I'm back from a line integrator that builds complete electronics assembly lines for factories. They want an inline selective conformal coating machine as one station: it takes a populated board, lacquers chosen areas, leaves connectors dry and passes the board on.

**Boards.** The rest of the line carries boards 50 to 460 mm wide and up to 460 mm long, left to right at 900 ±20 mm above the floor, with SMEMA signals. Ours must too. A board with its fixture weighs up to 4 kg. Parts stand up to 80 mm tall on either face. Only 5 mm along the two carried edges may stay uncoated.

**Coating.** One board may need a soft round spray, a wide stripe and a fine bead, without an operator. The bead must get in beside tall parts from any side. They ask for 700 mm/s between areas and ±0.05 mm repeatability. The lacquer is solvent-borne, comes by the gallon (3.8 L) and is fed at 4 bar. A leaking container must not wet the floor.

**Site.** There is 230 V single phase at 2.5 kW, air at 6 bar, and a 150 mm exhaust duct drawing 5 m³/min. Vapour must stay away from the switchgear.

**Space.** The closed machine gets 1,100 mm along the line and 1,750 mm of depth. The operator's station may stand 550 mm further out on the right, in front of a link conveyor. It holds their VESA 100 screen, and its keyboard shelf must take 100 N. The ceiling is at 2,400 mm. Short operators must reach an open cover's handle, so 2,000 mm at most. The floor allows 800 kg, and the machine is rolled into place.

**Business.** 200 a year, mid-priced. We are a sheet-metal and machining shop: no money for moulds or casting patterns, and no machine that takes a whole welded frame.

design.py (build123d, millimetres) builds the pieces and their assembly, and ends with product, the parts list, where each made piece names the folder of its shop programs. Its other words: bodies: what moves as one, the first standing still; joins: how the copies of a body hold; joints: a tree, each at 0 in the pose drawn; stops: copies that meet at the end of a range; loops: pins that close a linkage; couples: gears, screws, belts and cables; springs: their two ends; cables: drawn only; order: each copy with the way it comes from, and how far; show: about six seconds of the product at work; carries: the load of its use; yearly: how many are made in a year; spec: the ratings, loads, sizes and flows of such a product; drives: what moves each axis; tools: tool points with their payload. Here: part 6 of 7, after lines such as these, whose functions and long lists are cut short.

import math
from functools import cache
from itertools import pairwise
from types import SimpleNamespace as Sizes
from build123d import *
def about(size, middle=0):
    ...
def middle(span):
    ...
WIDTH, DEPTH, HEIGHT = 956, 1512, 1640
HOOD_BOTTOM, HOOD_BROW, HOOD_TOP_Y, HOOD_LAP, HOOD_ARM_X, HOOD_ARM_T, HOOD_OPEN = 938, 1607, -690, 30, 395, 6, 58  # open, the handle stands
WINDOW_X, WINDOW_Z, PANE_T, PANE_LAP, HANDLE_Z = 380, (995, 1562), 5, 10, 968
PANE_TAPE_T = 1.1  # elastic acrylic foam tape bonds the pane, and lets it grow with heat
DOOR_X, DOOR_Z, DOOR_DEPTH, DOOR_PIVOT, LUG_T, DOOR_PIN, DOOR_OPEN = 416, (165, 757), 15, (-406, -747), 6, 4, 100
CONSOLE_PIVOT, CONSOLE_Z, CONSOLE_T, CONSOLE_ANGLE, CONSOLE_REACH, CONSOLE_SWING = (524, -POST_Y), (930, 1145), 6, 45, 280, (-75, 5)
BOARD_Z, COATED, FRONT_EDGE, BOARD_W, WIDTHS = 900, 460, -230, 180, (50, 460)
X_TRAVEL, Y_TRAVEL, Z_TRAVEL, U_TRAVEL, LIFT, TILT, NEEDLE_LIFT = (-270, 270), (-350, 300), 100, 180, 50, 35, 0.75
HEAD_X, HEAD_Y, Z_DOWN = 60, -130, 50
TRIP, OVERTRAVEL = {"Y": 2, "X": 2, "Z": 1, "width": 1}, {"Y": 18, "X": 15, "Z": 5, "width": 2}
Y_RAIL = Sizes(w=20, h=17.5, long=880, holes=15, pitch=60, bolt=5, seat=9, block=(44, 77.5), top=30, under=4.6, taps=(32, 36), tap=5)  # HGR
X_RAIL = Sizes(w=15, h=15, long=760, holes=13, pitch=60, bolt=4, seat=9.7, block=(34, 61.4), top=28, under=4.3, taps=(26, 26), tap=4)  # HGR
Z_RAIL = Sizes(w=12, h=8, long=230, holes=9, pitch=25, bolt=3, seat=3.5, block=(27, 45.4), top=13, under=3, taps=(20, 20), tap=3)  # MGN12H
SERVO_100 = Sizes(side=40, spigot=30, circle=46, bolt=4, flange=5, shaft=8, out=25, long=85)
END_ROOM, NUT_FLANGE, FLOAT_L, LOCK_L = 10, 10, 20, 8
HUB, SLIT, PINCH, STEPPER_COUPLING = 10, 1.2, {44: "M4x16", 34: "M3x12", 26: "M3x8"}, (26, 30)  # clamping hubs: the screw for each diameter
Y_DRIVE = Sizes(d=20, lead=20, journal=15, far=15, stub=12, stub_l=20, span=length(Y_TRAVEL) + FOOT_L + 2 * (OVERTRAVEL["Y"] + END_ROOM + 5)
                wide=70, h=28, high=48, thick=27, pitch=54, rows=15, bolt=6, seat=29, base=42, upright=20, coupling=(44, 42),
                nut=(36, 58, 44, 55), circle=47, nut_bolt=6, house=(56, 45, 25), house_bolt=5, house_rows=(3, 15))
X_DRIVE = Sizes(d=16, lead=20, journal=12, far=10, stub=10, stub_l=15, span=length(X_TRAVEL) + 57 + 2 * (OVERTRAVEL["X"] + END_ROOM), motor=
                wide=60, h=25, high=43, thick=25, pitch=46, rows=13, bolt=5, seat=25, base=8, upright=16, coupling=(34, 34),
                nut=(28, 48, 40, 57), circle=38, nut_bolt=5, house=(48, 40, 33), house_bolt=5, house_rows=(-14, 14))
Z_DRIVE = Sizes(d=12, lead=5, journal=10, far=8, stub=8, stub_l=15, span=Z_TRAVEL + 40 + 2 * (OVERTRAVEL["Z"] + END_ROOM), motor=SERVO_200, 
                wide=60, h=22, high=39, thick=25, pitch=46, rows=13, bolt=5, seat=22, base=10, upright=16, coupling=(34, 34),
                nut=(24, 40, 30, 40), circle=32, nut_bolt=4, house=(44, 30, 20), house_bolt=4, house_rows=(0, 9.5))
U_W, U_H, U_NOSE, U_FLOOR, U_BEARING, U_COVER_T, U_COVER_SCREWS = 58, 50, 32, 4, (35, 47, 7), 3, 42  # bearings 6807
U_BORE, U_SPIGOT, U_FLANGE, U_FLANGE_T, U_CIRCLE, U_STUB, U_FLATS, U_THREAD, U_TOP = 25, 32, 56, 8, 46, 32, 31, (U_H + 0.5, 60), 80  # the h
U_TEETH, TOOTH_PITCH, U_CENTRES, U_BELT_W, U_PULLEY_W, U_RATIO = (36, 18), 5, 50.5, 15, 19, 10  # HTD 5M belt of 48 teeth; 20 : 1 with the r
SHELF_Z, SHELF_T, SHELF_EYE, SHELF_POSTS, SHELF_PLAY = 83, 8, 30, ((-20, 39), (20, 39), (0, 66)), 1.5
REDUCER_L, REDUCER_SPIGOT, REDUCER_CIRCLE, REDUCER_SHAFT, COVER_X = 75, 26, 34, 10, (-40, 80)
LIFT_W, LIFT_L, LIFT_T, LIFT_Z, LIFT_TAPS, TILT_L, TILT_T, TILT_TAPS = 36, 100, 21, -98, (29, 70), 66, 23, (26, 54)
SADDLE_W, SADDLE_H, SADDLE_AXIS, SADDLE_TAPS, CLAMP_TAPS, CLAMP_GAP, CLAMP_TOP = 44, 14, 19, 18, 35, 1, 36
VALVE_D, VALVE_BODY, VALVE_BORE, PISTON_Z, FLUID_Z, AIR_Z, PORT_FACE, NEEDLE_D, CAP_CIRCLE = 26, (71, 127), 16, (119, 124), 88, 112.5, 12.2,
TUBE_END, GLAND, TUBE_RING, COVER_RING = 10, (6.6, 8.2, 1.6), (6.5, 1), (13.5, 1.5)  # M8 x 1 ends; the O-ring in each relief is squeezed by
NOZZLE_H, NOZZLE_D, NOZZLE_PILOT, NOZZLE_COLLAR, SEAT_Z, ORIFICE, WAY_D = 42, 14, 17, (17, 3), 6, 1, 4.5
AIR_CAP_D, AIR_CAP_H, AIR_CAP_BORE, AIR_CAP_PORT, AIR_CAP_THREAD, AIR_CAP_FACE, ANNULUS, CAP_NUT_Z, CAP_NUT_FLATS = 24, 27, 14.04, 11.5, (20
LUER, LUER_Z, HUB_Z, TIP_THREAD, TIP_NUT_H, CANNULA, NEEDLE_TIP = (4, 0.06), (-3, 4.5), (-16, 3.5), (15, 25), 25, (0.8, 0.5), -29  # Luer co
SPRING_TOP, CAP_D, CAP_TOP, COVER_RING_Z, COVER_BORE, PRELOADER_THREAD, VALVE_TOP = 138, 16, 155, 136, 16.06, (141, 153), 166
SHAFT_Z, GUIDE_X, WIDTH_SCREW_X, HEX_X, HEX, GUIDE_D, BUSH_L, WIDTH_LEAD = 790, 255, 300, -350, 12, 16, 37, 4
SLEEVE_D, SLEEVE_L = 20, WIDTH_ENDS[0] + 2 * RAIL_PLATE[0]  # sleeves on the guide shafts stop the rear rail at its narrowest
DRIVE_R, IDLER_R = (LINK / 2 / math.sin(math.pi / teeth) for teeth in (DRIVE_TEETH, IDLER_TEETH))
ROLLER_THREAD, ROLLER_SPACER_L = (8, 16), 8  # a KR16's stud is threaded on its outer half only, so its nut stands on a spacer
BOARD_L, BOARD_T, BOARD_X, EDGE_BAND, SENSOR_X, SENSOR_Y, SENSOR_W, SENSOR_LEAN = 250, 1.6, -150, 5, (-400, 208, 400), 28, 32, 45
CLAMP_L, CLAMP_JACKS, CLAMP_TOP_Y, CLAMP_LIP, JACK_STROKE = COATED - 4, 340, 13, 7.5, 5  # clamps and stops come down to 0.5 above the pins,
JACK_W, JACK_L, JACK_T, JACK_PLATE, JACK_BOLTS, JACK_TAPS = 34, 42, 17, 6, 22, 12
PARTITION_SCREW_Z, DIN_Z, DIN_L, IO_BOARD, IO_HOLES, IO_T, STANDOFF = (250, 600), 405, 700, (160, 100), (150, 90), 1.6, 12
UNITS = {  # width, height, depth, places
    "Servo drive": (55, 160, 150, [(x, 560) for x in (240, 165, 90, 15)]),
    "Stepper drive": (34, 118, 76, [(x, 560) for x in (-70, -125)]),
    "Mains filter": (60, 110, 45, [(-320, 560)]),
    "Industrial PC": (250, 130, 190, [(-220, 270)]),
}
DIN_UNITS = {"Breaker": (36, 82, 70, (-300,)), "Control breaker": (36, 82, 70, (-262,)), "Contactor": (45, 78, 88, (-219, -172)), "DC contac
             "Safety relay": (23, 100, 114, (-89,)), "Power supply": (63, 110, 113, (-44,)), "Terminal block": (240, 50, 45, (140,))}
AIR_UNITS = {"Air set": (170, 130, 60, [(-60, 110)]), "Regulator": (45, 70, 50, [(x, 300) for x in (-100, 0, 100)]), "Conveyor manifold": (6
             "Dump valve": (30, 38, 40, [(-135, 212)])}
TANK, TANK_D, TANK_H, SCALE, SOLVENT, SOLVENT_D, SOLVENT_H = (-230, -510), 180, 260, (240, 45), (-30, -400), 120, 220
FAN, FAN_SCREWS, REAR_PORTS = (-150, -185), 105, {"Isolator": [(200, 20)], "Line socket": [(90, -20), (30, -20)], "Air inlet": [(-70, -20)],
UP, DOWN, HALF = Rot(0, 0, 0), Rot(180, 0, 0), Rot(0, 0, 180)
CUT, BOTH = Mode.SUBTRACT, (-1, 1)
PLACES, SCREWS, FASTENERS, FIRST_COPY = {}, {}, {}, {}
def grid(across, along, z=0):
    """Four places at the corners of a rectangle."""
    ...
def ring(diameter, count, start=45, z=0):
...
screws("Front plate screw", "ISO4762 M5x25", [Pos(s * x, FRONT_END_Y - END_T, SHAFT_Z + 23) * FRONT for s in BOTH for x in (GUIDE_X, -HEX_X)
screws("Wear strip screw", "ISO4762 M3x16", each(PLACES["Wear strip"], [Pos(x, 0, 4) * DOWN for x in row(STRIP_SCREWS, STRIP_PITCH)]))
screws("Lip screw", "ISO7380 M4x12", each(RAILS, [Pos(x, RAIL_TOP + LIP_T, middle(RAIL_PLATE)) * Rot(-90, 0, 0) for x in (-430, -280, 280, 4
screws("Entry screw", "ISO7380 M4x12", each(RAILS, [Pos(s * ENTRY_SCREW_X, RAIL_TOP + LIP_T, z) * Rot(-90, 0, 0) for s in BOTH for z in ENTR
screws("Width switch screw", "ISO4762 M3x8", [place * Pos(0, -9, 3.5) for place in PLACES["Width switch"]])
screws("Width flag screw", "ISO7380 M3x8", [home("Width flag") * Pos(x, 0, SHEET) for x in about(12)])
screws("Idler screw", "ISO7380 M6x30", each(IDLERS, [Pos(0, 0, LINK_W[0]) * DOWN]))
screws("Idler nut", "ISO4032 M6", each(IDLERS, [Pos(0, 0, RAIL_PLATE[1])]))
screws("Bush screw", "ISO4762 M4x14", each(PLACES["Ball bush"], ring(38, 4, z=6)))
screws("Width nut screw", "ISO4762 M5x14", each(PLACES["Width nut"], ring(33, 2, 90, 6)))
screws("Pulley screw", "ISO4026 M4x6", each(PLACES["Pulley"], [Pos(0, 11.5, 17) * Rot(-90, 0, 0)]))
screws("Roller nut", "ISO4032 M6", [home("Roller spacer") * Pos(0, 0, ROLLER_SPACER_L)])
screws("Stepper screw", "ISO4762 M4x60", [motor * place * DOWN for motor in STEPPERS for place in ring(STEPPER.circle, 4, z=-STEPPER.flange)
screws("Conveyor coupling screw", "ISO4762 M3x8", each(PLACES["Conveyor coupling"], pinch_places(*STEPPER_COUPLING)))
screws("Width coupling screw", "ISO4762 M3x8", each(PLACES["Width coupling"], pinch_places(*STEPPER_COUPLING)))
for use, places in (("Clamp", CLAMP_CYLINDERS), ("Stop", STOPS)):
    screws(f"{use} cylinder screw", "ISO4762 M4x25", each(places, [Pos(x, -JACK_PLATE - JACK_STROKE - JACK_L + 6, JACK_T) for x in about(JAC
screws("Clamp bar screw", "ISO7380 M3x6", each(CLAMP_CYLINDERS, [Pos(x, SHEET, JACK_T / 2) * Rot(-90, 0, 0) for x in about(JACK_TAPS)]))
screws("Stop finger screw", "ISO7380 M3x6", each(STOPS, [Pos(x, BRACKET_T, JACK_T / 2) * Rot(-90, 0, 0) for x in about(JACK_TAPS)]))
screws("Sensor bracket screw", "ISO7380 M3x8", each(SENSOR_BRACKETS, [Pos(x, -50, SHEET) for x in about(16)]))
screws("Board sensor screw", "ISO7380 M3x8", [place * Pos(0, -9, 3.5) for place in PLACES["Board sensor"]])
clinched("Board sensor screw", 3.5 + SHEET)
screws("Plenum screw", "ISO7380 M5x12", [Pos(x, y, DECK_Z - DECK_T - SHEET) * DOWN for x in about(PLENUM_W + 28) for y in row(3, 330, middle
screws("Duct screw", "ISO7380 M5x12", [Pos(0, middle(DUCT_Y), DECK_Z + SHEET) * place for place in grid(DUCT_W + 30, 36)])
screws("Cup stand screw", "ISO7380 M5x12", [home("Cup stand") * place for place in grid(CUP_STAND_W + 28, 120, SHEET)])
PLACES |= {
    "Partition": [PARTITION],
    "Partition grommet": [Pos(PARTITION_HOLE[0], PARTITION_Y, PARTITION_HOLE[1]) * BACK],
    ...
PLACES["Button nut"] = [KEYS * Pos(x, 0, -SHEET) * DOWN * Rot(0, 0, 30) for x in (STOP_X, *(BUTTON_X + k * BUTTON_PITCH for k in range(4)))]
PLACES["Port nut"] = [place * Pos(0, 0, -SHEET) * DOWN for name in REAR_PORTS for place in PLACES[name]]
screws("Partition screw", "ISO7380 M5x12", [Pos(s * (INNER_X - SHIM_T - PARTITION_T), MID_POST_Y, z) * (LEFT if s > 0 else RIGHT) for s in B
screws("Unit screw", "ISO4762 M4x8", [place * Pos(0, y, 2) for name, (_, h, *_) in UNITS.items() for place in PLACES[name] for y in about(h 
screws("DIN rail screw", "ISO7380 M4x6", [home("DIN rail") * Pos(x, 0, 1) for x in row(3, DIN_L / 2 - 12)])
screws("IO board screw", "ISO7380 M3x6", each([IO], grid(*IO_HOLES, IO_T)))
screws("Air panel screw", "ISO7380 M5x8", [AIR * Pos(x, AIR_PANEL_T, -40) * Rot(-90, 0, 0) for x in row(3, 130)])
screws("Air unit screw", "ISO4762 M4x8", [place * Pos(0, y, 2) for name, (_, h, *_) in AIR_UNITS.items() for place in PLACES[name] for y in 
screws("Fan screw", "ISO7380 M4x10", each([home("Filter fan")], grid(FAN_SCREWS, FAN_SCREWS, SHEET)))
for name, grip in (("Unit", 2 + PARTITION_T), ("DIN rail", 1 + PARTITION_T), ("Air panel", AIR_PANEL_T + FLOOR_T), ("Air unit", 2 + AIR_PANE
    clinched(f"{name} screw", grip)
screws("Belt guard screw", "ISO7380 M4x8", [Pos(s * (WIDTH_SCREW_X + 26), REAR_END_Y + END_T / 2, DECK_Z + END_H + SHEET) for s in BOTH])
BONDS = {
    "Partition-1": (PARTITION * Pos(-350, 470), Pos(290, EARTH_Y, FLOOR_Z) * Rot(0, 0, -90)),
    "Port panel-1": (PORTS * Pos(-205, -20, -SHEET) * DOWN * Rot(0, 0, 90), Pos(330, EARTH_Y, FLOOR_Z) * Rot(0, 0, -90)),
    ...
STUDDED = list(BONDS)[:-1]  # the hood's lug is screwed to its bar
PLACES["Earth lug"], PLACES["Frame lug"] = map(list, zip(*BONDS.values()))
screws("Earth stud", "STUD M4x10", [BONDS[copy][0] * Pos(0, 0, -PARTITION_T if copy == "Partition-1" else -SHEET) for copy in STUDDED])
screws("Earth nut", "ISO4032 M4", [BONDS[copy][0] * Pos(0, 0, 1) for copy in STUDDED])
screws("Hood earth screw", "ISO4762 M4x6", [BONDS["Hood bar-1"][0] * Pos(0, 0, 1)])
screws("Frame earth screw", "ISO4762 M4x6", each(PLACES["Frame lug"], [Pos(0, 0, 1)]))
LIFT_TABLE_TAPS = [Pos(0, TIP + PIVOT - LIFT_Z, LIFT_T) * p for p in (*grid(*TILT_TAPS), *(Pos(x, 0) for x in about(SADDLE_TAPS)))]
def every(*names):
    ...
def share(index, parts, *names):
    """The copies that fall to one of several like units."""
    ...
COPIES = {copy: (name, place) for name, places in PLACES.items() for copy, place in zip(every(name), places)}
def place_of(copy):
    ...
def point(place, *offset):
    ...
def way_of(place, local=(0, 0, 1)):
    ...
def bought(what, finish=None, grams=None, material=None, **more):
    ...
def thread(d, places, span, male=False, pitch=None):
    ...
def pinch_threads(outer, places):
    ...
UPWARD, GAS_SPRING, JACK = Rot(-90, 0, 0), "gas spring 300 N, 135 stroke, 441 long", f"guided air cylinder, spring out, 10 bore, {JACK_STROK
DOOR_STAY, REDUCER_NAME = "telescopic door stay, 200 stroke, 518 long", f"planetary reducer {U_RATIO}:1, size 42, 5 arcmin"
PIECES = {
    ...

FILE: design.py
    "Eye grommet": bought("cable grommet 36 mm", "black rubber", 4, "rubber NBR"),
    "Hose clip": bought("cushioned P-clip 26 mm", "zinc steel", 16, "steel"),
    "Cable seal": bought("removable duct sealing compound", "#6a6c70 rubber", 45, "rubber"),
    "Pane tape": bought(f"structural glazing tape, acrylic foam, {PANE_LAP} x {PANE_TAPE_T}", "black rubber", 22, "foam"),
    "Bay seal": bought("self-adhesive EPDM foam strip 20 x 20", "black rubber", 20, "foam"),
    "Vent filter": bought("paint-stop filter cassette 115 x 115 x 20, with rim", "#e8e8e4 plastic", 45, "PP"),
    **{f"{axis} switch": bought("flat inductive proximity switch 24 V, 4 mm range", "#e0a020 plastic", 15, "PBT-GF30") for axis in (*"YXZU", "Width")},
    "Board sensor": bought("flat diffuse photocell 24 V", "black plastic", 15, "PBT-GF30"),
    "Y buffer": bought("self-adhesive polyurethane buffer 40 x 12 x 15", "#c87820 rubber", 8, "TPU"),
    **dict.fromkeys(("X buffer", "Z buffer", "Width buffer"), bought("polyurethane buffer ring", "#c87820 rubber", 3, "TPU")),
    "Drag chain end": bought("drag chain 26 x 44, R50, cut to length, with its two end links", "black plastic", 12, "PA6"),  # the grams are an end link's
    "Head manifold": bought("solenoid manifold, ten stations 24 V 0.4 W", "#c8ccd0 plastic", 620, "aluminium"),
    **dict.fromkeys(("U bearing outer ring", "U bearing inner ring"), bought("thin-section ball bearing 6807-2RS, 35 x 47 x 7", "steel", 14, "steel")),
    **dict.fromkeys(("Sprocket bearing outer ring", "Sprocket bearing inner ring"), bought("BEARING 6804")),
    **dict.fromkeys(("Screw bearing outer ring", "Screw bearing inner ring"), bought("BEARING 6001")),
    "Shaft bearing outer ring": bought("ball bearing with 12 mm hexagon bore, 28 x 8", "steel", 13, "steel"),
    "Shaft bearing inner ring": bought("ball bearing with 12 mm hexagon bore, 28 x 8", "steel", 8, "steel"),
    "U lock nut": bought("self-locking bearing nut M35 x 1.5, with nose", "blackened steel", 42, "steel", threads=thread(35, [UP], (0, U_THREAD[1] - U_H - 1), pitch=1.5)),
    "U pulley": bought("toothed pulley HTD 5M, 36 teeth, bore 32", "aluminium", 80, "aluminium", threads=thread(4, PULLEY_TAPS, (U_STUB / 2, U_PULLEY_D[0] / 2))),
    "U pinion": bought("toothed pulley HTD 5M, 18 teeth, bore 10", "aluminium", 25, "aluminium", threads=thread(4, [PINION_TAP], (REDUCER_SHAFT / 2, U_PULLEY_D[1] / 2))),
    "U belt": bought("toothed belt HTD 240-5M, 15 wide", "black rubber", 14, "rubber"),
    "Shelf post": bought(f"spacer 14 x 5.5 x {SHELF_Z - U_H}", "aluminium", 12, "aluminium"),
    "U reducer": bought(REDUCER_NAME, "#303236 paint", 330, "steel",
                        threads=thread(4, ring(REDUCER_CIRCLE + 2, 4), (0, 10)) + thread(4, ring(SERVO_100.circle, 4), (REDUCER_L, REDUCER_L - 9))),
    "U reducer output": bought(REDUCER_NAME, "steel", 120, "steel"),
    "U reducer input": bought(REDUCER_NAME, "steel", 80, "steel", threads=pinch_threads(26, [INPUT_PINCH])),
    "U motor": bought("AC servo motor 100 W 0.32 N m with 17-bit multi-turn absolute encoder", "black paint", 370, "aluminium"),
    "U motor rotor": bought("AC servo motor 100 W 0.32 N m with 17-bit multi-turn absolute encoder", "steel", 130, "steel"),
    "Lift body": bought("twin-rod air cylinder with slide table, 10 bore, 50 stroke, with throttles and switches", "aluminium", 110, "aluminium", threads=thread(4, grid(*LIFT_TAPS), (0, 8))),
    "Lift table": bought("twin-rod air cylinder with slide table, 10 bore, 50 stroke, with throttles and switches", "#9aa0a6 paint", 115, "aluminium", threads=thread(3, LIFT_TABLE_TAPS, (0, -7))),
    "Tilt body": bought("rotary air cylinder with table, 0.5 N m, with stop screws and switches", "aluminium", 115, "aluminium"),
    "Tilt table": bought("rotary air cylinder with table, 0.5 N m, with stop screws and switches", "steel", 35, "steel",
                         threads=thread(3, [Pos(x, 0) for x in about(SADDLE_TAPS)], (TILT_T, TILT_T - 5))),
    "Needle seal": bought("FFKM rod lip seal 3 x 6 x 3", "#6a4a30 rubber", 0.13, "rubber FKM"),
    "Tube ring": bought("FFKM O-ring 6.5 x 1", "black rubber", 0.04, "rubber FKM"),
    "Piston ring": bought("ORING 13x1.5"),
    "Cover ring": bought("ORING 13.5x1.5"),
    "Luer needle": bought("dispensing needle 21 G x 1/2 inch with Luer hub", "#8a4cc0 plastic", 0.3, "PP"),
    "Damping pad": bought("self-adhesive polyurethane pad 6 x 3", "#c87820 rubber", 0.1, "TPU"),
    **dict.fromkeys(("Valve elbow", "Air cap elbow"), bought("swivel elbow M5 with sealing washer, for 4 mm tube", "stainless steel", 5, "stainless steel", threads=thread(5, [UP], (0, -3.2), True))),
    **dict.fromkeys(("Front chain", "Rear chain"), bought("stainless roller chain 35 with long pins, 206 links", "stainless steel", 680, "stainless steel")),
    "Idler": bought("idler sprocket 35, 11 teeth, with ball bearing", "stainless steel", 30, "stainless steel"),
    "Idler hub": bought("idler sprocket 35, 11 teeth, with ball bearing", "steel", 10, "steel"),
    "Drive sprocket": bought("sprocket 35, 15 teeth, hexagon bore", "stainless steel", 110, "stainless steel"),
    "Guide shaft": bought("hardened and ground shaft 16 h6", "chrome", 890, "steel"),
    "Ball bush": bought("flanged ball bush LMK16UU", "steel", 120, "steel"),
    "Width screw": bought("lead screw Tr16 x 4 with flanged nut", "steel", 850, "steel"),
    "Width nut": bought("lead screw Tr16 x 4 with flanged nut", "bronze", 85, "bronze"),
    "Width sleeve": bought(f"spacer {SLEEVE_D} x 16.1 x {SLEEVE_L}", "aluminium", 23, "aluminium"),
    "Belt roller": bought("cam follower KR16", "steel", 9, "steel"),
    "Belt roller stud": bought("cam follower KR16", "steel", 10, "steel", threads=thread(6, [DOWN], ROLLER_THREAD, True)),
    "Roller spacer": bought(f"spacer 12 x 6.4 x {ROLLER_SPACER_L}", "stainless steel", 5, "stainless steel"),
    "Pulley": bought("toothed pulley HTD 5M, 24 teeth", "aluminium", 45, "aluminium", threads=thread(4, [Pos(0, 0, 17) * UPWARD], (6, 12.5))),
    "Width belt": bought("toothed belt HTD 5M, 9 wide", "black rubber", 45, "rubber"),
    "Stepper": bought("stepper motor NEMA 23, 2 N m, 24 V 3 A", "black paint", 900, "steel"),
    "Stepper rotor": bought("stepper motor NEMA 23, 2 N m, 24 V 3 A", "steel", 200, "steel"),
    "Stepper spacer": bought("spacer 10 x 4.5 x 45", "aluminium", 8, "aluminium"),
    "Conveyor coupling": bought("clamping coupling 8 x hexagon 12", "aluminium", 34, "aluminium", threads=pinch_threads(26, pinch_places(*STEPPER_COUPLING))),
    "Width coupling": bought("clamping coupling 8 x 12", "aluminium", 34, "aluminium", threads=pinch_threads(26, pinch_places(*STEPPER_COUPLING))),
    **dict.fromkeys(("Clamp cylinder", "Stop cylinder"), bought(JACK, "aluminium", 55, "aluminium")),
    **dict.fromkeys(("Clamp piston", "Stop piston"), bought(JACK, "steel", 22, "steel", threads=thread(3, [Pos(x, 0, JACK_T / 2) * UPWARD for x in about(JACK_TAPS)], (0, -JACK_PLATE)))),
    "Circuit board": bought("circuit board to be coated", "#1c7a3c plastic", 180, "FR4", prop=True),
    "Servo drive": bought("servo drive 230 V to 750 W, with 24 V control supply, safe torque off and brake output", "#303236 plastic", 1300, "ABS V0"),
    "Stepper drive": bought("stepper drive 24 V 4 A with stall detection", "black paint", 280, "aluminium"),
    "Mains filter": bought("mains filter 250 V 16 A", "zinc steel", 450, "steel"),
    "Industrial PC": bought("fanless industrial PC 24 V 60 W with four-axis motion card", "#50545a paint", 4500, "aluminium"),
    "DIN rail": bought("DIN rail 35 x 7.5", "zinc steel", 240, "steel"),
    "Breaker": bought("two-pole circuit breaker 230 V 16 A, DIN clip", "#e8e8e4 plastic", 220, "PA6 V0"),
    "Control breaker": bought("two-pole circuit breaker 230 V 6 A, DIN clip", "#e8e8e4 plastic", 220, "PA6 V0"),
    "Contactor": bought("contactor 230 V 18 A with mirror contact, 24 V coil, DIN clip", "#50545a plastic", 480, "PA6 V0"),
    "DC contactor": bought("contactor 24 V DC 20 A with mirror contact, 24 V coil, DIN clip", "#50545a plastic", 480, "PA6 V0"),
    "Safety relay": bought("two-channel safety relay 24 V, four delayed contacts, with feedback loop, DIN clip", "#f0c010 plastic", 200, "PA6 V0"),
    "Power supply": bought("power supply 230 V to 24 V 20 A, DIN clip", "aluminium", 1300, "aluminium"),
    "Terminal block": bought("fused terminal strip, 40 ways, DIN clip", "#9aa0a6 plastic", 450, "PA6 V0"),
    "IO standoff": bought(f"STANDOFF M3x{STANDOFF}"),
    **dict.fromkeys(("Earth lug", "Frame lug"), bought("ring terminal M4", "brass", 1, "copper")),
    "Air set": bought("lockable shut-off, filter regulator and pressure switch, 10 bar", "#c8ccd0 paint", 1100, "aluminium"),
    "Regulator": bought("precision air regulator with gauge", "#c8ccd0 paint", 260, "aluminium"),
    "Conveyor manifold": bought("solenoid manifold, five stations 24 V 0.4 W", "#c8ccd0 plastic", 320, "aluminium"),
    "Dump valve": bought("3/2 solenoid valve 24 V 2 W, vents without current", "#c8ccd0 plastic", 110, "aluminium"),
    "Scale": bought("platform scale 20 kg, 24 V", "stainless steel", 3000, "stainless steel"),
    "Lacquer tank": bought("pressure tank, one gallon, 6 bar, with dip tube, filter and relief valve", "stainless steel", 6200, "stainless steel",
                           threads=thread(16, [Pos(TANK_D / 4, 0, TANK_H)], (8, 24), True, 1.5)),
    "Solvent tank": bought("pressure tank, 2 L, 6 bar, with dip tube and relief valve", "stainless steel", 3200, "stainless steel"),
    "Selector valve": bought("three-way ball valve with a three-port outlet", "stainless steel", 190, "stainless steel", threads=thread(16, [UP], (0, 17), pitch=1.5)),
    "Filter fan": bought("filter fan 120 mm 24 V 5 W, blowing in", "black plastic", 280, "PBT-GF30", threads=thread(4, grid(FAN_SCREWS, FAN_SCREWS), (0, -12))),
    **{name: bought(what, finish, grams, "PA6", threads=thread(22, [UP], (0, -20), True, 1.5)) for name, what, finish, grams in (
        ("Isolator", "lockable mains isolator switch 230 V 20 A", "#d02018 plastic", 140), ("Line socket", "SMEMA socket, four pins", "black plastic", 25),
        ("Air inlet", "bulkhead union for 10 mm air hose", "#3060c0 plastic", 30), ("Mains gland", "cable gland with strain relief", "#9aa0a6 plastic", 15))},
}
for axis, rail, drive, guide, motor, grams in (("Y", Y_RAIL, Y_DRIVE, "HGR20", "750 W 2.4 N m", (1880, 300, 2700, 2150, 330, 620, 220)),
                                               ("X", X_RAIL, X_DRIVE, "HGR15", "400 W 1.27 N m", (1100, 180, 1300, 950, 200, 420, 90)),
                                               ("Z", Z_RAIL, Z_DRIVE, "MGN12", "200 W 0.64 N m with 24 V spring brake,", (145, 54, 1400, 170, 120, 380, 90))):
    screw_set, fixed, floating = f"ball screw {drive.d} x {drive.lead}", f"fixed support BK{drive.journal} with angular-contact pair", f"floating support BF{drive.journal} with ball bearing"
    PIECES |= {
        f"{axis} rail": bought(f"linear guide {guide}", "steel", grams[0], "steel"),
        f"{axis} block": bought(f"linear guide {guide}", "steel", grams[1], "steel", threads=thread(rail.tap, [UPWARD * p for p in grid(*rail.taps, rail.top)], (0, -rail.tap - 1.5))),
        f"{axis} motor": bought(f"AC servo motor {motor} 17-bit encoder", "black paint", 0.7 * grams[2], "aluminium"),
        f"{axis} motor rotor": bought(f"AC servo motor {motor} 17-bit encoder", "steel", 0.3 * grams[2], "steel"),
        f"{axis} ball screw": bought(screw_set, "steel", grams[3], "steel", threads=thread(drive.journal, [UP], (drive.neck, -drive.thick - 1), True, 1)),
        f"{axis} ball nut": bought(screw_set, "steel", grams[4], "steel"),
        f"{axis} fixed support": bought(fixed, "blackened steel", grams[5], "steel"),
        f"{axis} fixed bearings": bought(fixed, "steel", 35, "steel"),
        f"{axis} floating support": bought(floating, "blackened steel", 0.7 * grams[5], "steel"),
        f"{axis} floating bearing": bought(floating, "steel", 10, "steel"),
        f"{axis} lock nut": bought(f"bearing lock nut M{drive.journal} x 1", "blackened steel", 15, "steel", threads=thread(drive.journal, [UP], (0, LOCK_L), pitch=1)),
        f"{axis} coupling": bought(f"clamping disc coupling {drive.motor.shaft} x {drive.stub}", "aluminium", grams[6], "aluminium",
                                   threads=pinch_threads(drive.coupling[0], pinch_places(*drive.coupling))),
    }
for name, threads in {
    "U shaft": thread(U_BEARING[0], [UP], U_THREAD, True, 1.5),
    "Valve body": thread(8, [Pos(0, 0, VALVE_BODY[0])], (GLAND[2], TUBE_END + 1), pitch=1),
    "Valve tube": thread(8, [Pos(0, 0, NOZZLE_H) * DOWN, Pos(0, 0, VALVE_BODY[0])], (GLAND[2], TUBE_END), True, 1),
    "Valve nozzle": thread(8, [Pos(0, 0, NOZZLE_H) * DOWN], (GLAND[2], TUBE_END + 1), pitch=1),
    "Luer nozzle": thread(8, [Pos(0, 0, NOZZLE_H) * DOWN], (GLAND[2], TUBE_END + 1), pitch=1) + thread(10, [UP], TIP_THREAD, True, 1),
    "Tip nut": thread(10, [UP], (TIP_NUT_H, TIP_THREAD[0] - 1), pitch=1),
    "Cap nut": thread(20, [UP], (CAP_NUT_Z[0], AIR_CAP_THREAD[1] + 0.5), pitch=1),
    **dict.fromkeys(("Cone air cap", "Fan air cap"), thread(20, [UP], AIR_CAP_THREAD, True, 1)),
    "Valve needle": thread(3, [UP], PISTON_Z, True),
    "Valve piston": thread(3, [UP], (PISTON_Z[0], PISTON_Z[1] + 1)),
    "Valve cap": thread(12, [UP], (CAP_TOP, PRELOADER_THREAD[0] - 1.5), pitch=1),
    "Valve preloader": thread(12, [UP], PRELOADER_THREAD, True, 1),
}.items():
    PIECES[name]["threads"] = threads


def standing(axis):
    return every(*(f"{axis} {name}" for name in ("rail", "rail screw", "motor bracket", "pedestal", "fixed support", "floating support", "support screw", "bracket screw", "bracket dowel", "motor",
                                                 "motor screw", "buffer", "switch", "switch screw")))


def turning(axis):
    return every(*(f"{axis} {name}" for name in ("ball screw", "fixed bearings", "floating bearing", "lock nut", "coupling", "coupling screw", "motor rotor")))

def riding(axis):
    return every(*(f"{axis} {name}" for name in ("block", "block screw", "ball nut", "nut housing", "nut screw", "housing screw", "flag", "flag screw")))


def valve(k):
    tip = every("Luer nozzle", "Luer needle", "Tip nut") if k == 1 else [f"{VALVE_NAMES[k].title()} air cap-1", *share(k // 2, 2, "Valve nozzle", "Cap nut", "Air cap elbow")]
    return tip + share(k, 3, "Valve saddle", "Saddle screw", "Valve dowel", "Valve clamp", "Clamp screw", "Valve body", "Valve tube", "Valve cap", "Valve cap screw", "Valve preloader",
                       "Valve cover", "Needle seal", "Tube ring", "Cover ring", "Valve spring", "Stroke screw", "Stroke nut", "Valve elbow")


def bond(cover, *names):
    """The copies that earth this cover."""
    return [every(name)[list(BONDS).index(cover)] for name in names]


VALVE_NAMES, RAIL_NAMES, SIDE_NAMES = ("cone", "needle", "fan"), ("front", "rear"), ("left", "right")
BODIES = {
    "frame": every("Deck"),
    "y screw": turning("Y"),
    "bridge": riding("Y") + standing("X") + every("Left bridge foot", "Right bridge foot", "Bridge beam", "Beam screw", "Beam dowel", "Y chain driver", "Y driver screw", "Y chain end screw",
                                                   "Y chain end nut", "X chain screw") + every("Drag chain end")[1:3],
    "x screw": turning("X"),
    "carriage": riding("X") + standing("Z") + every("Carriage", "Z rail bar", "Z bar screw", "Z bar dowel", "X chain driver", "X driver screw", "X chain end screw",
                                                     "X chain end nut", "Head manifold", "Manifold screw", "Hose clip", "Hose clip screw") + ["Drag chain end-4"],
    "z screw": turning("Z"),
    "slide": riding("Z") + every("Z slide", "U housing", "U housing screw", "U housing dowel", "U bearing outer ring", "U spacer", "U bearing cover", "U cover screw", "Reducer shelf", "Shelf screw",
                                 "U reducer", "Reducer screw", "U motor", "U motor screw", "U switch", "U switch screw", "Head cover", "Head cover screw", "Hose guide", "Hose guide screw",
                                 "Eye grommet", "Shelf post", "U belt"),
    "u rotor": every("U motor rotor", "U reducer input", "Reducer hub screw"),
    "u pinion": every("U reducer output", "U pinion", "U pinion screw"),
    "head": every("U shaft", "U bearing inner ring", "U lock nut", "U pulley", "U pulley screw", "Head plate", "Head plate screw", "Head column",
                  "Column screw", "U flag screw", "Flange dowel", "Column dowel", "Lift body", "Lift screw"),
    **{f"{VALVE_NAMES[k]} table": [f"Lift table-{k + 1}", *share(k, 2, "Tilt body", "Tilt screw")] for k in (0, 1)},
    **{f"{VALVE_NAMES[k]} valve": [f"Tilt table-{k + 1}", *valve(k)] for k in (0, 1)},
    "fan valve": ["Lift table-3", *valve(2)],
    **{f"{name} stem": share(k, 3, "Valve needle", "Valve piston", "Piston ring", "Damping pad") for k, name in enumerate(VALVE_NAMES)},
    "drive shaft": ["Stepper rotor-1", *every("Conveyor coupling", "Conveyor coupling screw", "Hexagon shaft", "Shaft bearing inner ring")],
    "rear rail": every("Rear rail plate", "Rear chain", "Ball bush", "Bush screw", "Width nut", "Width nut screw", "Width flag", "Width flag screw") + share(
        1, 2, "Wear strip", "Wear strip screw", "Cover lip", "Lip screw", "Idler hub", "Idler screw", "Idler nut", "Sprocket bearing outer ring", "Clamp cylinder", "Clamp cylinder screw",
        "Stop cylinder", "Stop cylinder screw", "Entry guide", "Entry ledge", "Entry screw"),
    **{f"{name} sprocket": share(k, 2, "Drive sprocket", "Sprocket bearing inner ring") for k, name in enumerate(RAIL_NAMES)},
    "belt roller": every("Belt roller"),
    **{f"idler {k}": [f"Idler-{k}"] for k in range(1, 7)},
    "left width screw": share(0, 2, "Width screw", "Screw bearing inner ring", "Pulley", "Pulley screw"),
    "right width screw": share(1, 2, "Width screw", "Screw bearing inner ring", "Pulley", "Pulley screw", "Stepper rotor") + every("Width coupling", "Width coupling screw"),
    **{f"{name} clamp": share(k, 2, "Clamp piston", "Clamp bar", "Clamp bar screw") for k, name in enumerate(RAIL_NAMES)},
    **{f"{name} stop": share(k, 2, "Stop piston", "Stop finger", "Stop finger screw") for k, name in enumerate(RAIL_NAMES)},
    "board": every("Circuit board"),
    "hood": every("Hood top", "Hood front", "Hood arm", "Hood bar", "Hood pane", "Pane tape", "Hood handle", "Handle screw", "Hood stud", "Hood nut", "Hinge moving leaf", "Moving leaf screw",
                  "Gas spring head stud", "Hood actuator", "Hood earth screw") + bond("Hood bar-1", "Earth lug"),
    **{f"{name} strut {part}": [f"Gas spring {part}-{k + 1}"] for k, name in enumerate(SIDE_NAMES) for part in ("tube", "rod")},
    "stay tube": every("Door stay tube"),
    "stay rod": every("Door stay rod"),
    "door": every("Door", "Latch body", "Latch screw", "Stay lug", "Door stay head stud") + bond("Door-1", "Earth stud", "Earth lug", "Earth nut"),
    "cam": every("Latch spindle", "Latch cam", "Cam screw"),
    "console": every("Console spine", "Console pin", "Console arm", "Console outrigger", "Arm plug", "Arm grommet", "Console mast", "Mast grommet", "Mast bush", "Monitor plate",
                     "Monitor", "Monitor screen", "Monitor screw", "Keyboard tray", "Tray spreader", "Tray boss", "Tray screw", "Keyboard", "Mouse pad", "Mouse"),
}


def join(kind, first, second, count=1):
    """Joins each copy of first to the nearest copies of second."""
    return [[a, b, kind] for a in every(first) for b in sorted(every(second), key=lambda b: (place_of(b).position - place_of(a).position).length)[:count]]


JOINS = [
    *(j for name in ("Base side tube", "Deck side tube", "Left top tube", "Right top tube", "Base front tube", "Base rear tube", "Deck rear tube", "Top rear tube")
      for j in join("weld", name, "Post", 2)),
    *join("weld", "Deck cross tube", "Post", 2)[:2], *join("weld", "Deck cross tube", "Deck side tube", 2)[2:], *join("weld", "Base cross tube", "Base side tube", 2),
    *join("weld", "Mid post", "Base side tube"), *join("weld", "Mid post", "Deck side tube"), *join("weld", "Deck", "Deck side tube", 2), *join("weld", "Deck", "Deck rear tube"),
    *(j for name in ("Hinge tube", "Lamp tube") for top in ("Left top tube", "Right top tube") for j in join("weld", name, top)), *join("weld", "Roof rear tube", "Top rear tube"),
    *(j for name in ("Foot plate", "Door lug", "Latch keeper") for j in join("weld", name, "Post")), ["Strut hanger-1", "Left top tube-1", "weld"], ["Strut hanger-2", "Right top tube-1", "weld"],
    *(j for name in ("Riser front post", "Riser middle post", "Riser rear post", "Left rail pad", "Right rail pad") for j in join("weld", name, "Riser beam")),
    *join("weld", "Riser front post", "Riser front foot"), *join("weld", "Riser middle post", "Riser rear foot"), *join("weld", "Riser rear post", "Riser rear foot"),
    *join("weld", "Hood arm", "Hood front"), *join("weld", "Hood arm", "Hood bar"), *join("press", "Hood stud", "Hood top"),
    *join("glue", "Pane tape", "Hood front"), *join("glue", "Hood pane", "Pane tape"),
    *join("weld", "Control pan", "Control fascia"), *(j for name in ("Left cheek", "Right cheek") for j in join("weld", name, "Control pan")),
    *join("weld", "Collar", "Collar flange"), *join("weld", "Roof duct", "Roof"), *join("press", "Collar stud", "Roof"), *join("press", "Blanking stud", "Blanking plate"),
    *([stud, cover, "press"] for stud, cover in zip(every("Earth stud"), STUDDED)), *join("glue", "Hood actuator", "Hood top"),
    *(j for name, sheet in (("Button plate", "Control pan"), ("Unit", "Partition"), ("DIN rail", "Partition"), ("Air panel", "Front floor"), ("Air unit", "Air panel"), ("Y chain", "Chain tray"),
                            ("Y chain end", "Y chain driver"), ("X chain end", "X chain driver"), ("Board sensor", "Sensor bracket")) for j in join("press", f"{name} nut", sheet)),
    *([cap, trim, "weld"] for cap, trim in zip(every("Trim cap"), every("Corner trim", "Mirrored corner trim"))),
    *([strip, trim, "glue"] for strip, trim in zip(every("Trim strip", "Console strip"), ("Corner trim-2", "Mirrored corner trim-1", "Corner trim-1", "Mirrored corner trim-2"))),
    *join("glue", "Hood bumper", "Post"), *join("glue", "Door bumper", "Post"), *join("weld", "Stay lug", "Door"),
    *join("weld", "Console arm", "Console spine"), *join("weld", "Console mast", "Console arm"), *join("weld", "Monitor plate", "Console mast"),
    *join("weld", "Console outrigger", "Console arm"), *([boss, f"Console {part}-1", "weld"] for boss, part in zip(every("Tray boss"), ("arm", "arm", "outrigger"))),
    ["Arm plug-1", "Console arm-1", "press"], ["Arm plug-2", "Console outrigger-1", "press"], *join("press", "Mast bush", "Console mast"), *join("press", "Mast grommet", "Console arm"),
    *join("rests", "Keyboard", "Keyboard tray"), *join("rests", "Mouse pad", "Keyboard tray"), *join("rests", "Mouse", "Mouse pad"),
    # A bearing ring's "press" is a k5 journal or an M7 seat, set with retaining compound; the upper U ring slides under its lock nut
    *(j for axis in DRIVES for kind, a, b in (("press", "fixed bearings", "ball screw"), ("press", "floating bearing", "ball screw"), ("clamp", "coupling", "ball screw"),
                                              ("clamp", "coupling", "motor rotor")) for j in join(kind, f"{axis} {a}", f"{axis} {b}")),
    ["Width buffer-1", "Rear left bracket-1", "glue"], ["Width buffer-2", "Rear right bracket-1", "glue"], ["Y buffer-1", "Y motor bracket-1", "glue"], ["Y buffer-2", "Y pedestal-1", "glue"],
    *([f"{axis} buffer-{k}", f"{axis} {end} support-1", "glue"] for axis in "XZ" for k, end in ((1, "fixed"), (2, "floating"))),
    *(j for name, host in (("Y bracket", "Left rail pad"), ("X bracket", "Bridge beam"), ("Z bracket", "Carriage"), ("Z bar", "Carriage"), ("U housing", "Z slide"), ("Flange", "U shaft"),
                           ("Column", "Head plate"), ("Beam", "Left bridge foot"), ("Riser", "Deck"), ("Valve", "Valve saddle")) for j in join("press", f"{name} dowel", host)),
    *join("press", "Rail datum", "Left rail pad"),
    *join("press", "U bearing outer ring", "U housing"), *join("press", "U bearing inner ring", "U shaft"), *join("clamp", "U reducer input", "U motor rotor"),
    *join("clamp", "Valve clamp", "Valve body"), *([seal, f"Valve body-{k // 2 + 1}", "press"] for k, seal in enumerate(every("Needle seal"))),
    *([f"Valve cover-{k}", f"Cover ring-{k}", "press"] for k in (1, 2, 3)), *([f"Damping pad-{k}", f"Valve piston-{k}", "glue"] for k in (1, 2, 3)),
    ["Sprocket bearing outer ring-1", "Front rail plate-1", "press"], ["Sprocket bearing outer ring-2", "Rear rail plate-1", "press"],
    *join("press", "Sprocket bearing inner ring", "Drive sprocket"), *join("glue", "Width sleeve", "Guide shaft"), *join("glue", "Shaft bearing inner ring", "Hexagon shaft"),
    *join("press", "Shaft bearing outer ring", "Rear left bracket"),
    *([ring_, bracket, "press"] for ring_, bracket in zip(every("Screw bearing outer ring"), every("Front left bracket", "Rear left bracket", "Front right bracket", "Rear right bracket"))),
    *([ring_, f"Width screw-{k // 2 + 1}", "press"] for k, ring_ in enumerate(every("Screw bearing inner ring"))),
    *join("clamp", "Conveyor coupling", "Hexagon shaft"), *join("clamp", "Conveyor coupling", "Stepper rotor"), *join("clamp", "Width coupling", "Width screw"),
    *join("clamp", "Width coupling", "Stepper rotor"),
    *join("weld", "Belt guard front", "Belt guard"), *join("weld", "Duct flange", "Duct front"), *join("weld", "Duct back", "Duct front"),
    *join("glue", "Duct gasket", "Duct flange"), *join("rests", "Cup", "Cup stand"),
    *(j for name, host in (("Pan end", "Spill pan"), ("Vent collar", "Spill pan"), ("Plenum front end", "Plenum"), ("Plenum rear end", "Plenum"), ("Bund end", "Bund")) for j in join("weld", name, host)),
    *join("rests", "Spill pan", "Deck"), *join("rests", "Vent filter", "Vent collar"), *join("rests", "Vent grille", "Vent filter"), *join("glue", "Bay seal", "Mid post"),
    ["Cable seal-1", "Deck grommet-1", "glue"], ["Cable seal-2", "Partition grommet-1", "glue"],
    *join("press", "Deck grommet", "Deck"), *join("press", "Console grommet", "Right lower panel"), *join("press", "Arm grommet", "Console arm"),
    ["Tap grommet-1", "Roof-1", "press"], ["Tap grommet-2", "Roof duct-1", "press"], *join("press", "Eye grommet", "Hose guide"),
    *join("press", "Tube grommet", "Left top tube"), *join("press", "Partition grommet", "Partition"), *join("press", "IO standoff", "Partition"),
    *(j for name in DIN_UNITS for j in join("clamp", name, "DIN rail")),
    *join("rests", "Bund", "Front floor"), *join("rests", "Scale", "Bund"), *join("rests", "Lacquer tank", "Scale"), *join("rests", "Solvent tank", "Bund"),
]


def joint(name, kind, on, moves, place, axis=(0, 0, 1), **more):
    """A joint at a place's origin, along one of its directions."""
    return {"name": name, "type": kind, "on": on, "moves": moves, "at": point(place), "axis": way_of(place, axis), **more}


def to_buffers(axis, travel, now):
    return [end + side * OVERTRAVEL[axis] - now for end, side in zip(travel, BOTH)]


ALONG, ACROSS, DOWNWARD = (1, 0, 0), (0, 1, 0), (0, 0, -1)
BOARD_IN, BOARD_OUT = COATED / 2 - BOARD_L / 2 - BOARD_X, WIDTH / 2 + BOARD_L / 2 + BOARD_X
STOPS_DOWN = {f"{name} stop": JACK_STROKE for name in RAIL_NAMES}
JOINTS = [
    joint("y", "slide", "frame", "bridge", FEET[0], ACROSS, range=to_buffers("Y", Y_TRAVEL, HEAD_Y)),
    joint("x", "slide", "bridge", "carriage", CARRIAGE, ALONG, range=to_buffers("X", X_TRAVEL, HEAD_X)),
    joint("z", "slide", "carriage", "slide", SLIDE, range=to_buffers("Z", (-Z_TRAVEL, 0), -Z_DOWN)),
    joint("u", "hinge", "slide", "head", U_AXIS, range=[-U_TRAVEL, U_TRAVEL]),
    *(joint(f"{axis.lower()} screw", "hinge", on, f"{axis.lower()} screw", DRIVES[axis].at) for axis, on in zip(DRIVES, ("frame", "bridge", "carriage"))),
    joint("u pinion", "hinge", "slide", "u pinion", U_PULLEYS[1]),
    joint("u rotor", "hinge", "slide", "u rotor", REDUCER * Pos(0, 0, REDUCER_L)),
    *(joint(f"{name} lift", "slide", "head", moves, LIFTS[k], (0, -1, 0), range=[0, LIFT]) for k, (name, moves) in enumerate(zip(VALVE_NAMES, ("cone table", "needle table", "fan valve")))),
    *(joint(f"{name} tilt", "hinge", f"{name} table", f"{name} valve", TABLES[k], (0, 0, 1 - 2 * k), range=[0, TILT], after={f"{name} lift": LIFT}) for k, name in enumerate(VALVE_NAMES[:2])),
    *(joint(f"{name} stem", "slide", f"{name} valve", f"{name} stem", VALVES[k] * Pos(0, 0, PISTON_Z[0]), range=[0, NEEDLE_LIFT]) for k, name in enumerate(VALVE_NAMES)),
    joint("conveyor", "hinge", "frame", "drive shaft", SPROCKETS[0], DOWNWARD),
    joint("width", "slide", "frame", "rear rail", RAILS[1], range=to_buffers("width", WIDTHS, BOARD_W), after={"board": BOARD_OUT}),
    joint("front sprocket", "hinge", "frame", "front sprocket", SPROCKETS[0], DOWNWARD),
    joint("rear sprocket", "hinge", "rear rail", "rear sprocket", SPROCKETS[1]),
    joint("belt roller", "hinge", "frame", "belt roller", TENSIONER),
    *(joint(f"idler {k + 1}", "hinge", ("frame", "rear rail")[k // 3], f"idler {k + 1}", place, (0, 0, 2 * (k // 3) - 1)) for k, place in enumerate(IDLERS)),
    *(joint(f"{name} width screw", "hinge", "frame", f"{name} width screw", PLACES["Width screw"][k]) for k, name in enumerate(SIDE_NAMES)),
    *(joint(f"{name} clamp", "slide", ("frame", "rear rail")[k], f"{name} clamp", CLAMPS[k], (0, -1, 0), range=[0, JACK_STROKE], after={"board": BOARD_OUT})
      for k, name in enumerate(RAIL_NAMES)),
    *(joint(f"{name} stop", "slide", ("frame", "rear rail")[k], f"{name} stop", STOPS[k], (0, -1, 0), range=[0, JACK_STROKE]) for k, name in enumerate(RAIL_NAMES)),
    joint("board", "slide", "frame", "board", home("Circuit board"), (-1, 0, 0), range=[-BOARD_IN, BOARD_OUT], after=STOPS_DOWN, comes_out=True),
    joint("hood", "hinge", "frame", "hood", HOOD, (-1, 0, 0), range=[0, HOOD_OPEN], holds_by=["Gas spring tube-1", "Gas spring rod-1"]),
    *(j for k, name in enumerate(SIDE_NAMES) for j in (joint(f"{name} strut swing", "hinge", "frame", f"{name} strut rod", STRUTS[k], ALONG),
                                                       joint(f"{name} strut stroke", "slide", f"{name} strut rod", f"{name} strut tube", STRUTS[k], range=[0, STRUT_STROKE]))),
    joint("door", "hinge", "frame", "door", Pos(*DOOR_PIVOT, middle(DOOR_Z)), DOWNWARD, range=[0, DOOR_OPEN], after={"latch": 90}),
    joint("stay swing", "hinge", "frame", "stay rod", home("Door stay foot stud")),
    joint("stay stroke", "slide", "stay rod", "stay tube", STAY, range=[0, STAY_STROKE]),
    joint("latch", "hinge", "door", "cam", home("Latch cam"), DOWNWARD, range=[0, 90], holds_by=["Latch spindle-1", "Latch body-1"]),
    joint("console", "hinge", "frame", "console", Pos(*CONSOLE_PIVOT, middle(CONSOLE_Z)), range=list(CONSOLE_SWING), holds_by=["Console spring-1", "Console pin-1"]),
]
COUPLES = [
    *({"follows": f"{axis.lower()} screw", "drive": axis.lower(), "ratio": hand * 360 / drive.lead, "between": [f"{axis} ball screw-1", f"{axis} ball nut-1"], "unit": True}
      for (axis, drive), hand in zip(DRIVES.items(), (-1, 1, 1))),
    {"follows": "u pinion", "drive": "u", "between": ["U pinion-1", "U pulley-1"], "belt": "U belt-1"},
    {"follows": "u rotor", "drive": "u pinion", "ratio": U_RATIO, "between": ["U reducer input-1", "U reducer output-1"], "unit": True},
    {"follows": "right width screw", "drive": "width", "ratio": -360 / WIDTH_LEAD, "between": ["Width screw-2", "Width nut-2"], "unit": True},
    {"follows": "left width screw", "drive": "right width screw", "between": ["Pulley-1", "Pulley-2"], "belt": "Width belt-1"},
    {"follows": "belt roller", "drive": "right width screw", "between": ["Belt roller-1", "Pulley-2"], "belt": "Width belt-1", "crossed": True},
    *({"follows": f"{name} sprocket", "drive": "conveyor", "ratio": 1, "between": [f"Drive sprocket-{k}", "Hexagon shaft-1"]} for k, name in enumerate(RAIL_NAMES, 1)),
    *({"follows": f"idler {k + 1}", "drive": f"{name} sprocket", "between": [f"Idler-{k + 1}", f"Drive sprocket-{k // 3 + 1}"], "belt": f"{name.title()} chain-1",
       **({"crossed": True} if k % 3 == 2 else {})} for k in range(6) for name in [RAIL_NAMES[k // 3]]),
]


def thrust(torque, lead, efficiency=0.9):
    return round(torque * 2000 * math.pi / lead * efficiency)


def driven(name, fixed, moving, rated, peak, speed, **more):
    return {"joint": name, "by": [fixed, moving], "rated": rated, "peak": peak, "speed": speed, **more}


DRIVEN = [
    driven("y", "Y motor-1", "Y motor rotor-1", thrust(2.4, Y_DRIVE.lead), thrust(7.2, Y_DRIVE.lead), 800),
    driven("x", "X motor-1", "X motor rotor-1", thrust(1.27, X_DRIVE.lead), thrust(3.8, X_DRIVE.lead), 800),
    driven("z", "Z motor-1", "Z motor rotor-1", thrust(0.64, Z_DRIVE.lead), thrust(1.9, Z_DRIVE.lead), 250, brake=True),
    driven("u", "U motor-1", "U motor rotor-1", 5, 10, 360),  # the peak is limited in the drive, for the belt
    *(driven(f"{name} lift", f"Lift body-{k}", f"Lift table-{k}", 70, 94, 250) for k, name in enumerate(VALVE_NAMES, 1)),
    *(driven(f"{name} tilt", f"Tilt body-{k}", f"Tilt table-{k}", 0.5, 0.5, 120) for k, name in enumerate(VALVE_NAMES[:2], 1)),
    *(driven(f"{name} stem", f"Valve body-{k}", f"Valve piston-{k}", 55, 55, 60) for k, name in enumerate(VALVE_NAMES, 1)),  # at 6 bar, less the spring
    driven("conveyor", "Stepper-1", "Stepper rotor-1", 1.4, 2, round(math.degrees(750 / DRIVE_R))),
    driven("width", "Stepper-2", "Stepper rotor-2", thrust(1, WIDTH_LEAD, 0.35), thrust(2, WIDTH_LEAD, 0.35), 10),
    *(driven(f"{name} clamp", f"Clamp cylinder-{2 * k}", f"Clamp piston-{2 * k}", 60, 60, 100) for k, name in enumerate(RAIL_NAMES, 1)),  # two cylinders to a bar
    *(driven(f"{name} stop", f"Stop cylinder-{k}", f"Stop piston-{k}", 30, 30, 100) for k, name in enumerate(RAIL_NAMES, 1)),
]

ABOVE, BELOW, NEAR, FAR, WEST, EAST = (0, 0, 1), (0, 0, -1), (0, -1, 0), (0, 1, 0), (-1, 0, 0), (1, 0, 0)


def listed(what):
    return every(what) if what in PLACES else [what] if isinstance(what, str) else list(what)

def put(what, way=None, travel=0):
    what = listed(what) if isinstance(what, str) else what
    return [{"put": what, **({"from": list(way), "travel": travel} if way else {})}]


def fit(what, travel=None, local=(0, 0, 1)):
    """Each copy comes along its own axis: a screw by its length."""
    ways = {}
    for copy in listed(what) if isinstance(what, str) else what:
        ways.setdefault(tuple(way_of(place_of(copy), local)), []).append(copy)
    name = COPIES[copy][0]
    travel = travel or (thread_of(name)[1] + 2 if "x" in SCREWS.get(name, "") else 20)
    return [step for way, copies_ in ways.items() for step in put(copies_, way, travel)]


def tighten(*names):
    return [step for name in names for step in fit(name)]


def sidewise(name, travel=None):
    """The left side's screws, then the right side's."""
    return [step for side in BOTH for step in fit([copy for copy in every(name) if side * place_of(copy).position.X > 0], travel)]


def singly(what, travel=None):
    return [step for copy in (every(what) if isinstance(what, str) else what) for step in fit([copy], travel)]


def lead(what, *moves):
    """Brought in by several straight moves, given from its place outward."""
    return [{"put": listed(what) if isinstance(what, str) else what, "path": [list(move) for move in moves]}]


def aside(name, steps, way, travel):
    """Built on the bench, then brought in."""
    return [{"group": name, "steps": steps}, *put(f"@{name}", way, travel)]


def aside_and_lead(name, steps, *moves):
    return [{"group": name, "steps": steps}, *lead([f"@{name}"], *moves)]


def wound(*copies_):
    return [{"put": [copy], "in_place": "wound"} for copy in copies_]


def earthed(cover):
    stud, lug, nut = bond(cover, "Earth stud", "Earth lug", "Earth nut")
    return fit([stud], 12, DOWNWARD) + fit([lug], 12) + fit([nut], 12)


def with_nuts(piece, *names):
    return put(piece) + [step for name in names for step in fit(name, 5)]


def screw_set(axis, *more):
    drive = DRIVES[axis]
    far, near, buffers = way_of(drive.at), way_of(drive.at, DOWNWARD), axis != "Y"
    return [*put(f"{axis} ball screw"), *put(f"{axis} ball nut", far, drive.span + 20), *put(f"{axis} nut housing", far, drive.span + 20), *tighten(f"{axis} nut screw"),
            *buffers * put(f"{axis} buffer-1", near, 80), *put(every(f"{axis} fixed support", f"{axis} fixed bearings"), near, 80), *put(f"{axis} lock nut", near, 40),
            *buffers * put(f"{axis} buffer-2", far, 30), *put(every(f"{axis} floating support", f"{axis} floating bearing"), far, 30), *more]


def guides(axis):
    along, steps = way_of(home(f"{axis} rail")), fit(f"{axis} rail", 30, ACROSS) + tighten(f"{axis} rail screw")
    for rail in (0, 1):
        blocks = sorted(share(rail, 2, f"{axis} block"), key=lambda copy: place_of(copy).position.dot(Vector(along)))
        steps += [step for block in blocks for step in put(block, along, {"Y": Y_RAIL, "X": X_RAIL, "Z": Z_RAIL}[axis].long)]
    return steps


def seats(axis):
    return fit(f"{axis} bracket dowel") + fit(f"{axis} motor bracket", 100, ACROSS) + tighten(f"{axis} bracket screw") + fit(f"{axis} pedestal", 100, ACROSS)


def motor_on(axis):
    first, second = every(f"{axis} coupling screw")
    motor = put(every(f"{axis} motor", f"{axis} motor rotor")) + put(f"{axis} coupling", way_of(DRIVES[axis].at), 40) + fit([first], 30)
    return aside(f"{axis} motor", motor, way_of(DRIVES[axis].at, DOWNWARD), 70) + singly(f"{axis} motor screw") + fit([second], 30)


def tip_steps(k):
    if k == 1:
        return put("Luer nozzle", BELOW, 50) + put("Luer needle", BELOW, 10) + put("Tip nut", BELOW, 60)
    n = k // 2 + 1
    tip = put(f"Valve nozzle-{n}") + put(f"{VALVE_NAMES[k].title()} air cap", BELOW, 30) + put(f"Cap nut-{n}", ABOVE, 25) + fit([f"Air cap elbow-{n}"])
    return aside(f"tip {k + 1}", tip, BELOW, 45)


def valve_steps(k):
    one = lambda name: share(k, 3, name)
    stem = [*put(one("Valve piston")), *wound(*one("Piston ring")), *put(one("Valve needle"), BELOW, 15), *put(one("Damping pad"), ABOVE, 10)]
    return [*put(one("Valve body")), *put(one("Needle seal")[:1], BELOW, 25), *put(one("Needle seal")[1:], ABOVE, 20),
            *aside(f"tube {k + 1}", put(one("Valve tube")) + wound(*one("Tube ring")), BELOW, 80), *aside(f"stem {k + 1}", stem, ABOVE, 130), *tip_steps(k), *put(one("Valve cap"), ABOVE, 20),
            *fit(one("Valve cap screw")), *wound(*one("Cover ring")), *put(one("Valve spring"), ABOVE, 35), *put(one("Valve preloader"), ABOVE, 20), *fit(one("Stroke screw")),
            *fit(one("Stroke nut")), *put(one("Valve cover"), ABOVE, 35), *fit(one("Valve elbow"))]


def rail_steps(k):
    one, side = lambda *names: share(k, 2, *names), RAIL_NAMES[k].title()
    out, inward = way_of(RAILS[k]), way_of(RAILS[k], DOWNWARD)
    return [*put(f"{side} rail plate"), *put(one("Wear strip"), inward, 20), *fit(one("Wear strip screw")), *put(one("Sprocket bearing outer ring", "Sprocket bearing inner ring"), inward, 20),
            *put(one("Drive sprocket"), inward, 30), *(step for n in range(3 * k + 1, 3 * k + 4) for step in put([f"Idler-{n}", f"Idler hub-{n}"], inward, 20)), *fit(one("Idler screw")),
            *fit(one("Idler nut")), *wound(f"{side} chain-1"), *put(one("Cover lip"), ABOVE, 20), *fit(one("Lip screw")), *fit(one("Entry guide"), 30, ALONG),
            *fit(one("Entry ledge"), 30, ALONG), *fit(one("Entry screw")), *(step for pair in zip(one("Clamp cylinder", "Stop cylinder"), one("Clamp piston", "Stop piston")) for step in put(list(pair), out, 30)),
            *fit(one("Clamp cylinder screw", "Stop cylinder screw")), *put(one("Clamp bar", "Stop finger"), ABOVE, 20), *fit(one("Clamp bar screw", "Stop finger screw"))]


def riser_steps(k):
    one = lambda *names: share(k, 2, *names)
    return [*put(one("Riser beam")), *put(one("Riser front post", "Riser middle post", "Riser rear post"), BELOW, 20), *put(one("Riser front foot", "Riser rear foot"), BELOW, 20),
            *put(f"{SIDE_NAMES[k].title()} rail pad", ABOVE, 20), *fit(one("Jack screw"))]


def lower_panel_steps(k):
    one, out, panel = lambda name: share(k, 2, name), way_of(SIDES[k]), f"{SIDE_NAMES[k].title()} lower panel-1"
    return [*put(one("Blanking plate")), *put(one("Blanking stud"), out, 12), *put(panel, way_of(SIDES[k], DOWNWARD), 30), *fit(one("Blanking nut")), *earthed(panel)]


SLIDE_STEPS = [
    *put("U housing"), *put(["U bearing outer ring-1", "U bearing inner ring-1"], ABOVE, 60), *put("U spacer", ABOVE, 50), *put(["U bearing outer ring-2", "U bearing inner ring-2"], ABOVE, 20),
    *put("U bearing cover", ABOVE, 10), *tighten("U cover screw"), *put("U switch", BELOW, 10), *tighten("U switch screw"),
    *aside("slide plate", put("Z slide") + fit("U housing dowel"), FAR, 20), *tighten("U housing screw"),
    *fit("Hose guide"), *tighten("Hose guide screw", "Eye grommet"), *fit("Z flag"), *tighten("Z flag screw"),
]
COLUMN_STEPS = [
    *put("Head column"), *(step for k in (2, 0, 1) for step in put(share(k, 3, "Lift body", "Lift table"), way_of(LIFTS[k]), 30) + fit(share(k, 3, "Lift screw"))),
    *(step for k in (0, 1) for step in put(share(k, 2, "Tilt body", "Tilt table"), NEAR, 30)), *tighten("Tilt screw"),
    *(step for k in range(3) for step in aside(f"saddle {k + 1}", put(share(k, 3, "Valve saddle")) + fit(share(k, 3, "Valve dowel")), way_of(SADDLES[k]), 20)), *tighten("Saddle screw"),
    *(step for k in range(3) for step in aside(f"valve {k + 1}", valve_steps(k), way_of(SADDLES[k]), 40)), *fit("Valve clamp", 30), *tighten("Clamp screw"),
]
HEAD_STEPS = [
    *aside("turntable", [*put("U shaft"), *fit("Flange dowel"), *put("Head plate", BELOW, 20), *tighten("Head plate screw", "Column dowel")], BELOW, 95),
    *put("U lock nut", ABOVE, 35), *aside_and_lead("column", COLUMN_STEPS, (0, 0, -10), (0, -300, 0)), *fit(every("Column screw", "U flag screw"), 60),
    *put("U pulley", ABOVE, 25), *tighten("U pulley screw"), *put("Shelf post", ABOVE, 20),
    *aside("U drive", [*put("Reducer shelf"), *put(every("U reducer", "U reducer output", "U reducer input"), ABOVE, 40), *tighten("Reducer screw"), *put("U pinion", BELOW, 25),
                       *tighten("U pinion screw"), *put(every("U motor", "U motor rotor"), ABOVE, 40), *tighten("U motor screw"), *fit("Reducer hub screw", 30)], ABOVE, 40),
    *wound("U belt-1"), *tighten("Shelf screw"),
]
ORDER = [
    *put("Deck"), *put("Deck side tube", BELOW, 20), *put(every("Deck cross tube", "Deck rear tube"), BELOW, 70), *put(every("Post")[:2], EAST, 70), *put(every("Post")[2:], WEST, 70),
    *put("Mid post", BELOW, 600), *put("Base side tube", BELOW, 70), *put(every("Base front tube", "Base rear tube", "Base cross tube"), BELOW, 70), *put("Foot plate", BELOW, 20),
    *put(every("Left top tube", "Right top tube"), ABOVE, 70), *put(every("Top rear tube", "Lamp tube"), ABOVE, 70), *put("Strut hanger", ABOVE, 200),
    *put(every("Hinge tube", "Roof rear tube"), ABOVE, 20), *put(every("Door lug", "Latch keeper"), NEAR, 30),
    *aside("plenum", put("Plenum") + fit(every("Plenum front end", "Plenum rear end"), 10), BELOW, 70), *fit("Plenum screw", 70),
    *aside("partition", [*with_nuts("Partition", "Unit nut", "DIN rail nut"), *put("IO standoff", NEAR, 15), *earthed("Partition-1"), *put("Partition grommet", FAR, 10)], BELOW, 700),
    *put("Partition shim", FAR, 50), *tighten("Partition screw"),
    *aside_and_lead("front floor", with_nuts("Front floor", "Air panel nut"), (0, 0, 5), (0, -750, 0)), *put("Rear floor", FAR, 750), *singly("Floor screw"),
    *singly("Frame lug", 10), *singly("Frame earth screw", 70), *put("Castor", BELOW, 15),
    *put("Levelling foot", BELOW, 45), *put("Deck grommet", ABOVE, 20), *put("Tube grommet", EAST, 10),
    *put(every(*UNITS), FAR, 400), *tighten("Unit screw"),
    *aside("DIN rail", put("DIN rail") + [step for copy in sorted(every(*DIN_UNITS), key=lambda c: place_of(c).position.X) for step in put(copy, EAST, DIN_L)], FAR, 400),
    *tighten("DIN rail screw"), *put("IO board", FAR, 400), *tighten("IO board screw"),
    *aside("air panel", [*with_nuts("Air panel", "Air unit nut"), *put(every(*AIR_UNITS), NEAR, 20), *tighten("Air unit screw")], ABOVE, 10), *tighten("Air panel screw"),
    *aside_and_lead("bund", put("Bund") + fit("Bund end", 10), (0, 0, 10), (0, -600, 0)),
    *put("Solvent tank", ABOVE, 45), *put("Scale", ABOVE, 45), *put("Lacquer tank", ABOVE, 10), *put("Selector valve", ABOVE, 20),
    *aside("pan", [*put("Spill pan"), *fit("Pan end", 10), *put("Vent collar", ABOVE, 30)], ABOVE, 30), *put("Vent filter", ABOVE, 25), *put("Vent grille", ABOVE, 15),
    *put("Width switch", ABOVE, 20), *tighten("Width switch screw"), *put(every("Front left bracket", "Front right bracket"), ABOVE, 30),
    *(step for k in (1, 3) for step in put([f"Screw bearing outer ring-{k}", f"Screw bearing inner ring-{k}"], FAR, 20)), *fit(every("End bracket screw")[:4]),
    *aside("front rail", [*rail_steps(0), *(step for k in range(3) for step in aside(f"sensor {k + 1}", [
                              *put(share(k, 3, "Sensor bracket")), *(step for name in ("Board sensor nut", "Board sensor", "Board sensor screw") for step in fit(share(k, 3, name), 9))], NEAR, 50)),
                          *tighten("Sensor bracket screw")], ABOVE, 200),
    *tighten("Front plate screw"), *put(every("Guide shaft", "Width screw", "Hexagon shaft"), FAR, 100), *put("Width sleeve", FAR, 570),
    *aside("rear rail", [*rail_steps(1), *put(every("Ball bush", "Width nut"), FAR, 20), *fit("Width flag"), *tighten("Bush screw", "Width nut screw", "Width flag screw")], FAR, 450),
    *aside("left end", [*put("Rear left bracket"), *put("Width buffer-1", NEAR, 20), *put(["Screw bearing outer ring-2", "Screw bearing inner ring-2"], NEAR, 20),
                        *put(every("Shaft bearing outer ring", "Shaft bearing inner ring"), NEAR, 20)], FAR, 60),
    *aside("right end", [*put("Rear right bracket"), *put("Width buffer-2", NEAR, 20), *put(["Screw bearing outer ring-4", "Screw bearing inner ring-4"], NEAR, 20)], FAR, 60),
    *fit(every("End bracket screw")[4:]),
    *put("Pulley", FAR, 30), *tighten("Pulley screw"), *wound("Width belt-1"),
    *aside("belt guard", [*put("Belt guard"), *put("Belt guard front", NEAR, 25), *lead(every("Belt roller", "Belt roller stud"), (0, 17, 0), (0, 0, -60)),
                          *fit("Roller spacer"), *fit("Roller nut")], ABOVE, 70),
    *tighten("Belt guard screw"),
    *put(every("Conveyor coupling", "Width coupling", "Stepper spacer"), NEAR, 50),
    *(step for k in (0, 1) for step in put(share(k, 2, "Stepper", "Stepper rotor"), NEAR, 40)), *tighten("Stepper screw", "Conveyor coupling screw", "Width coupling screw"),
    *put("Cup stand", NEAR, 100), *tighten("Cup stand screw"), *put("Cup", ABOVE, 20),
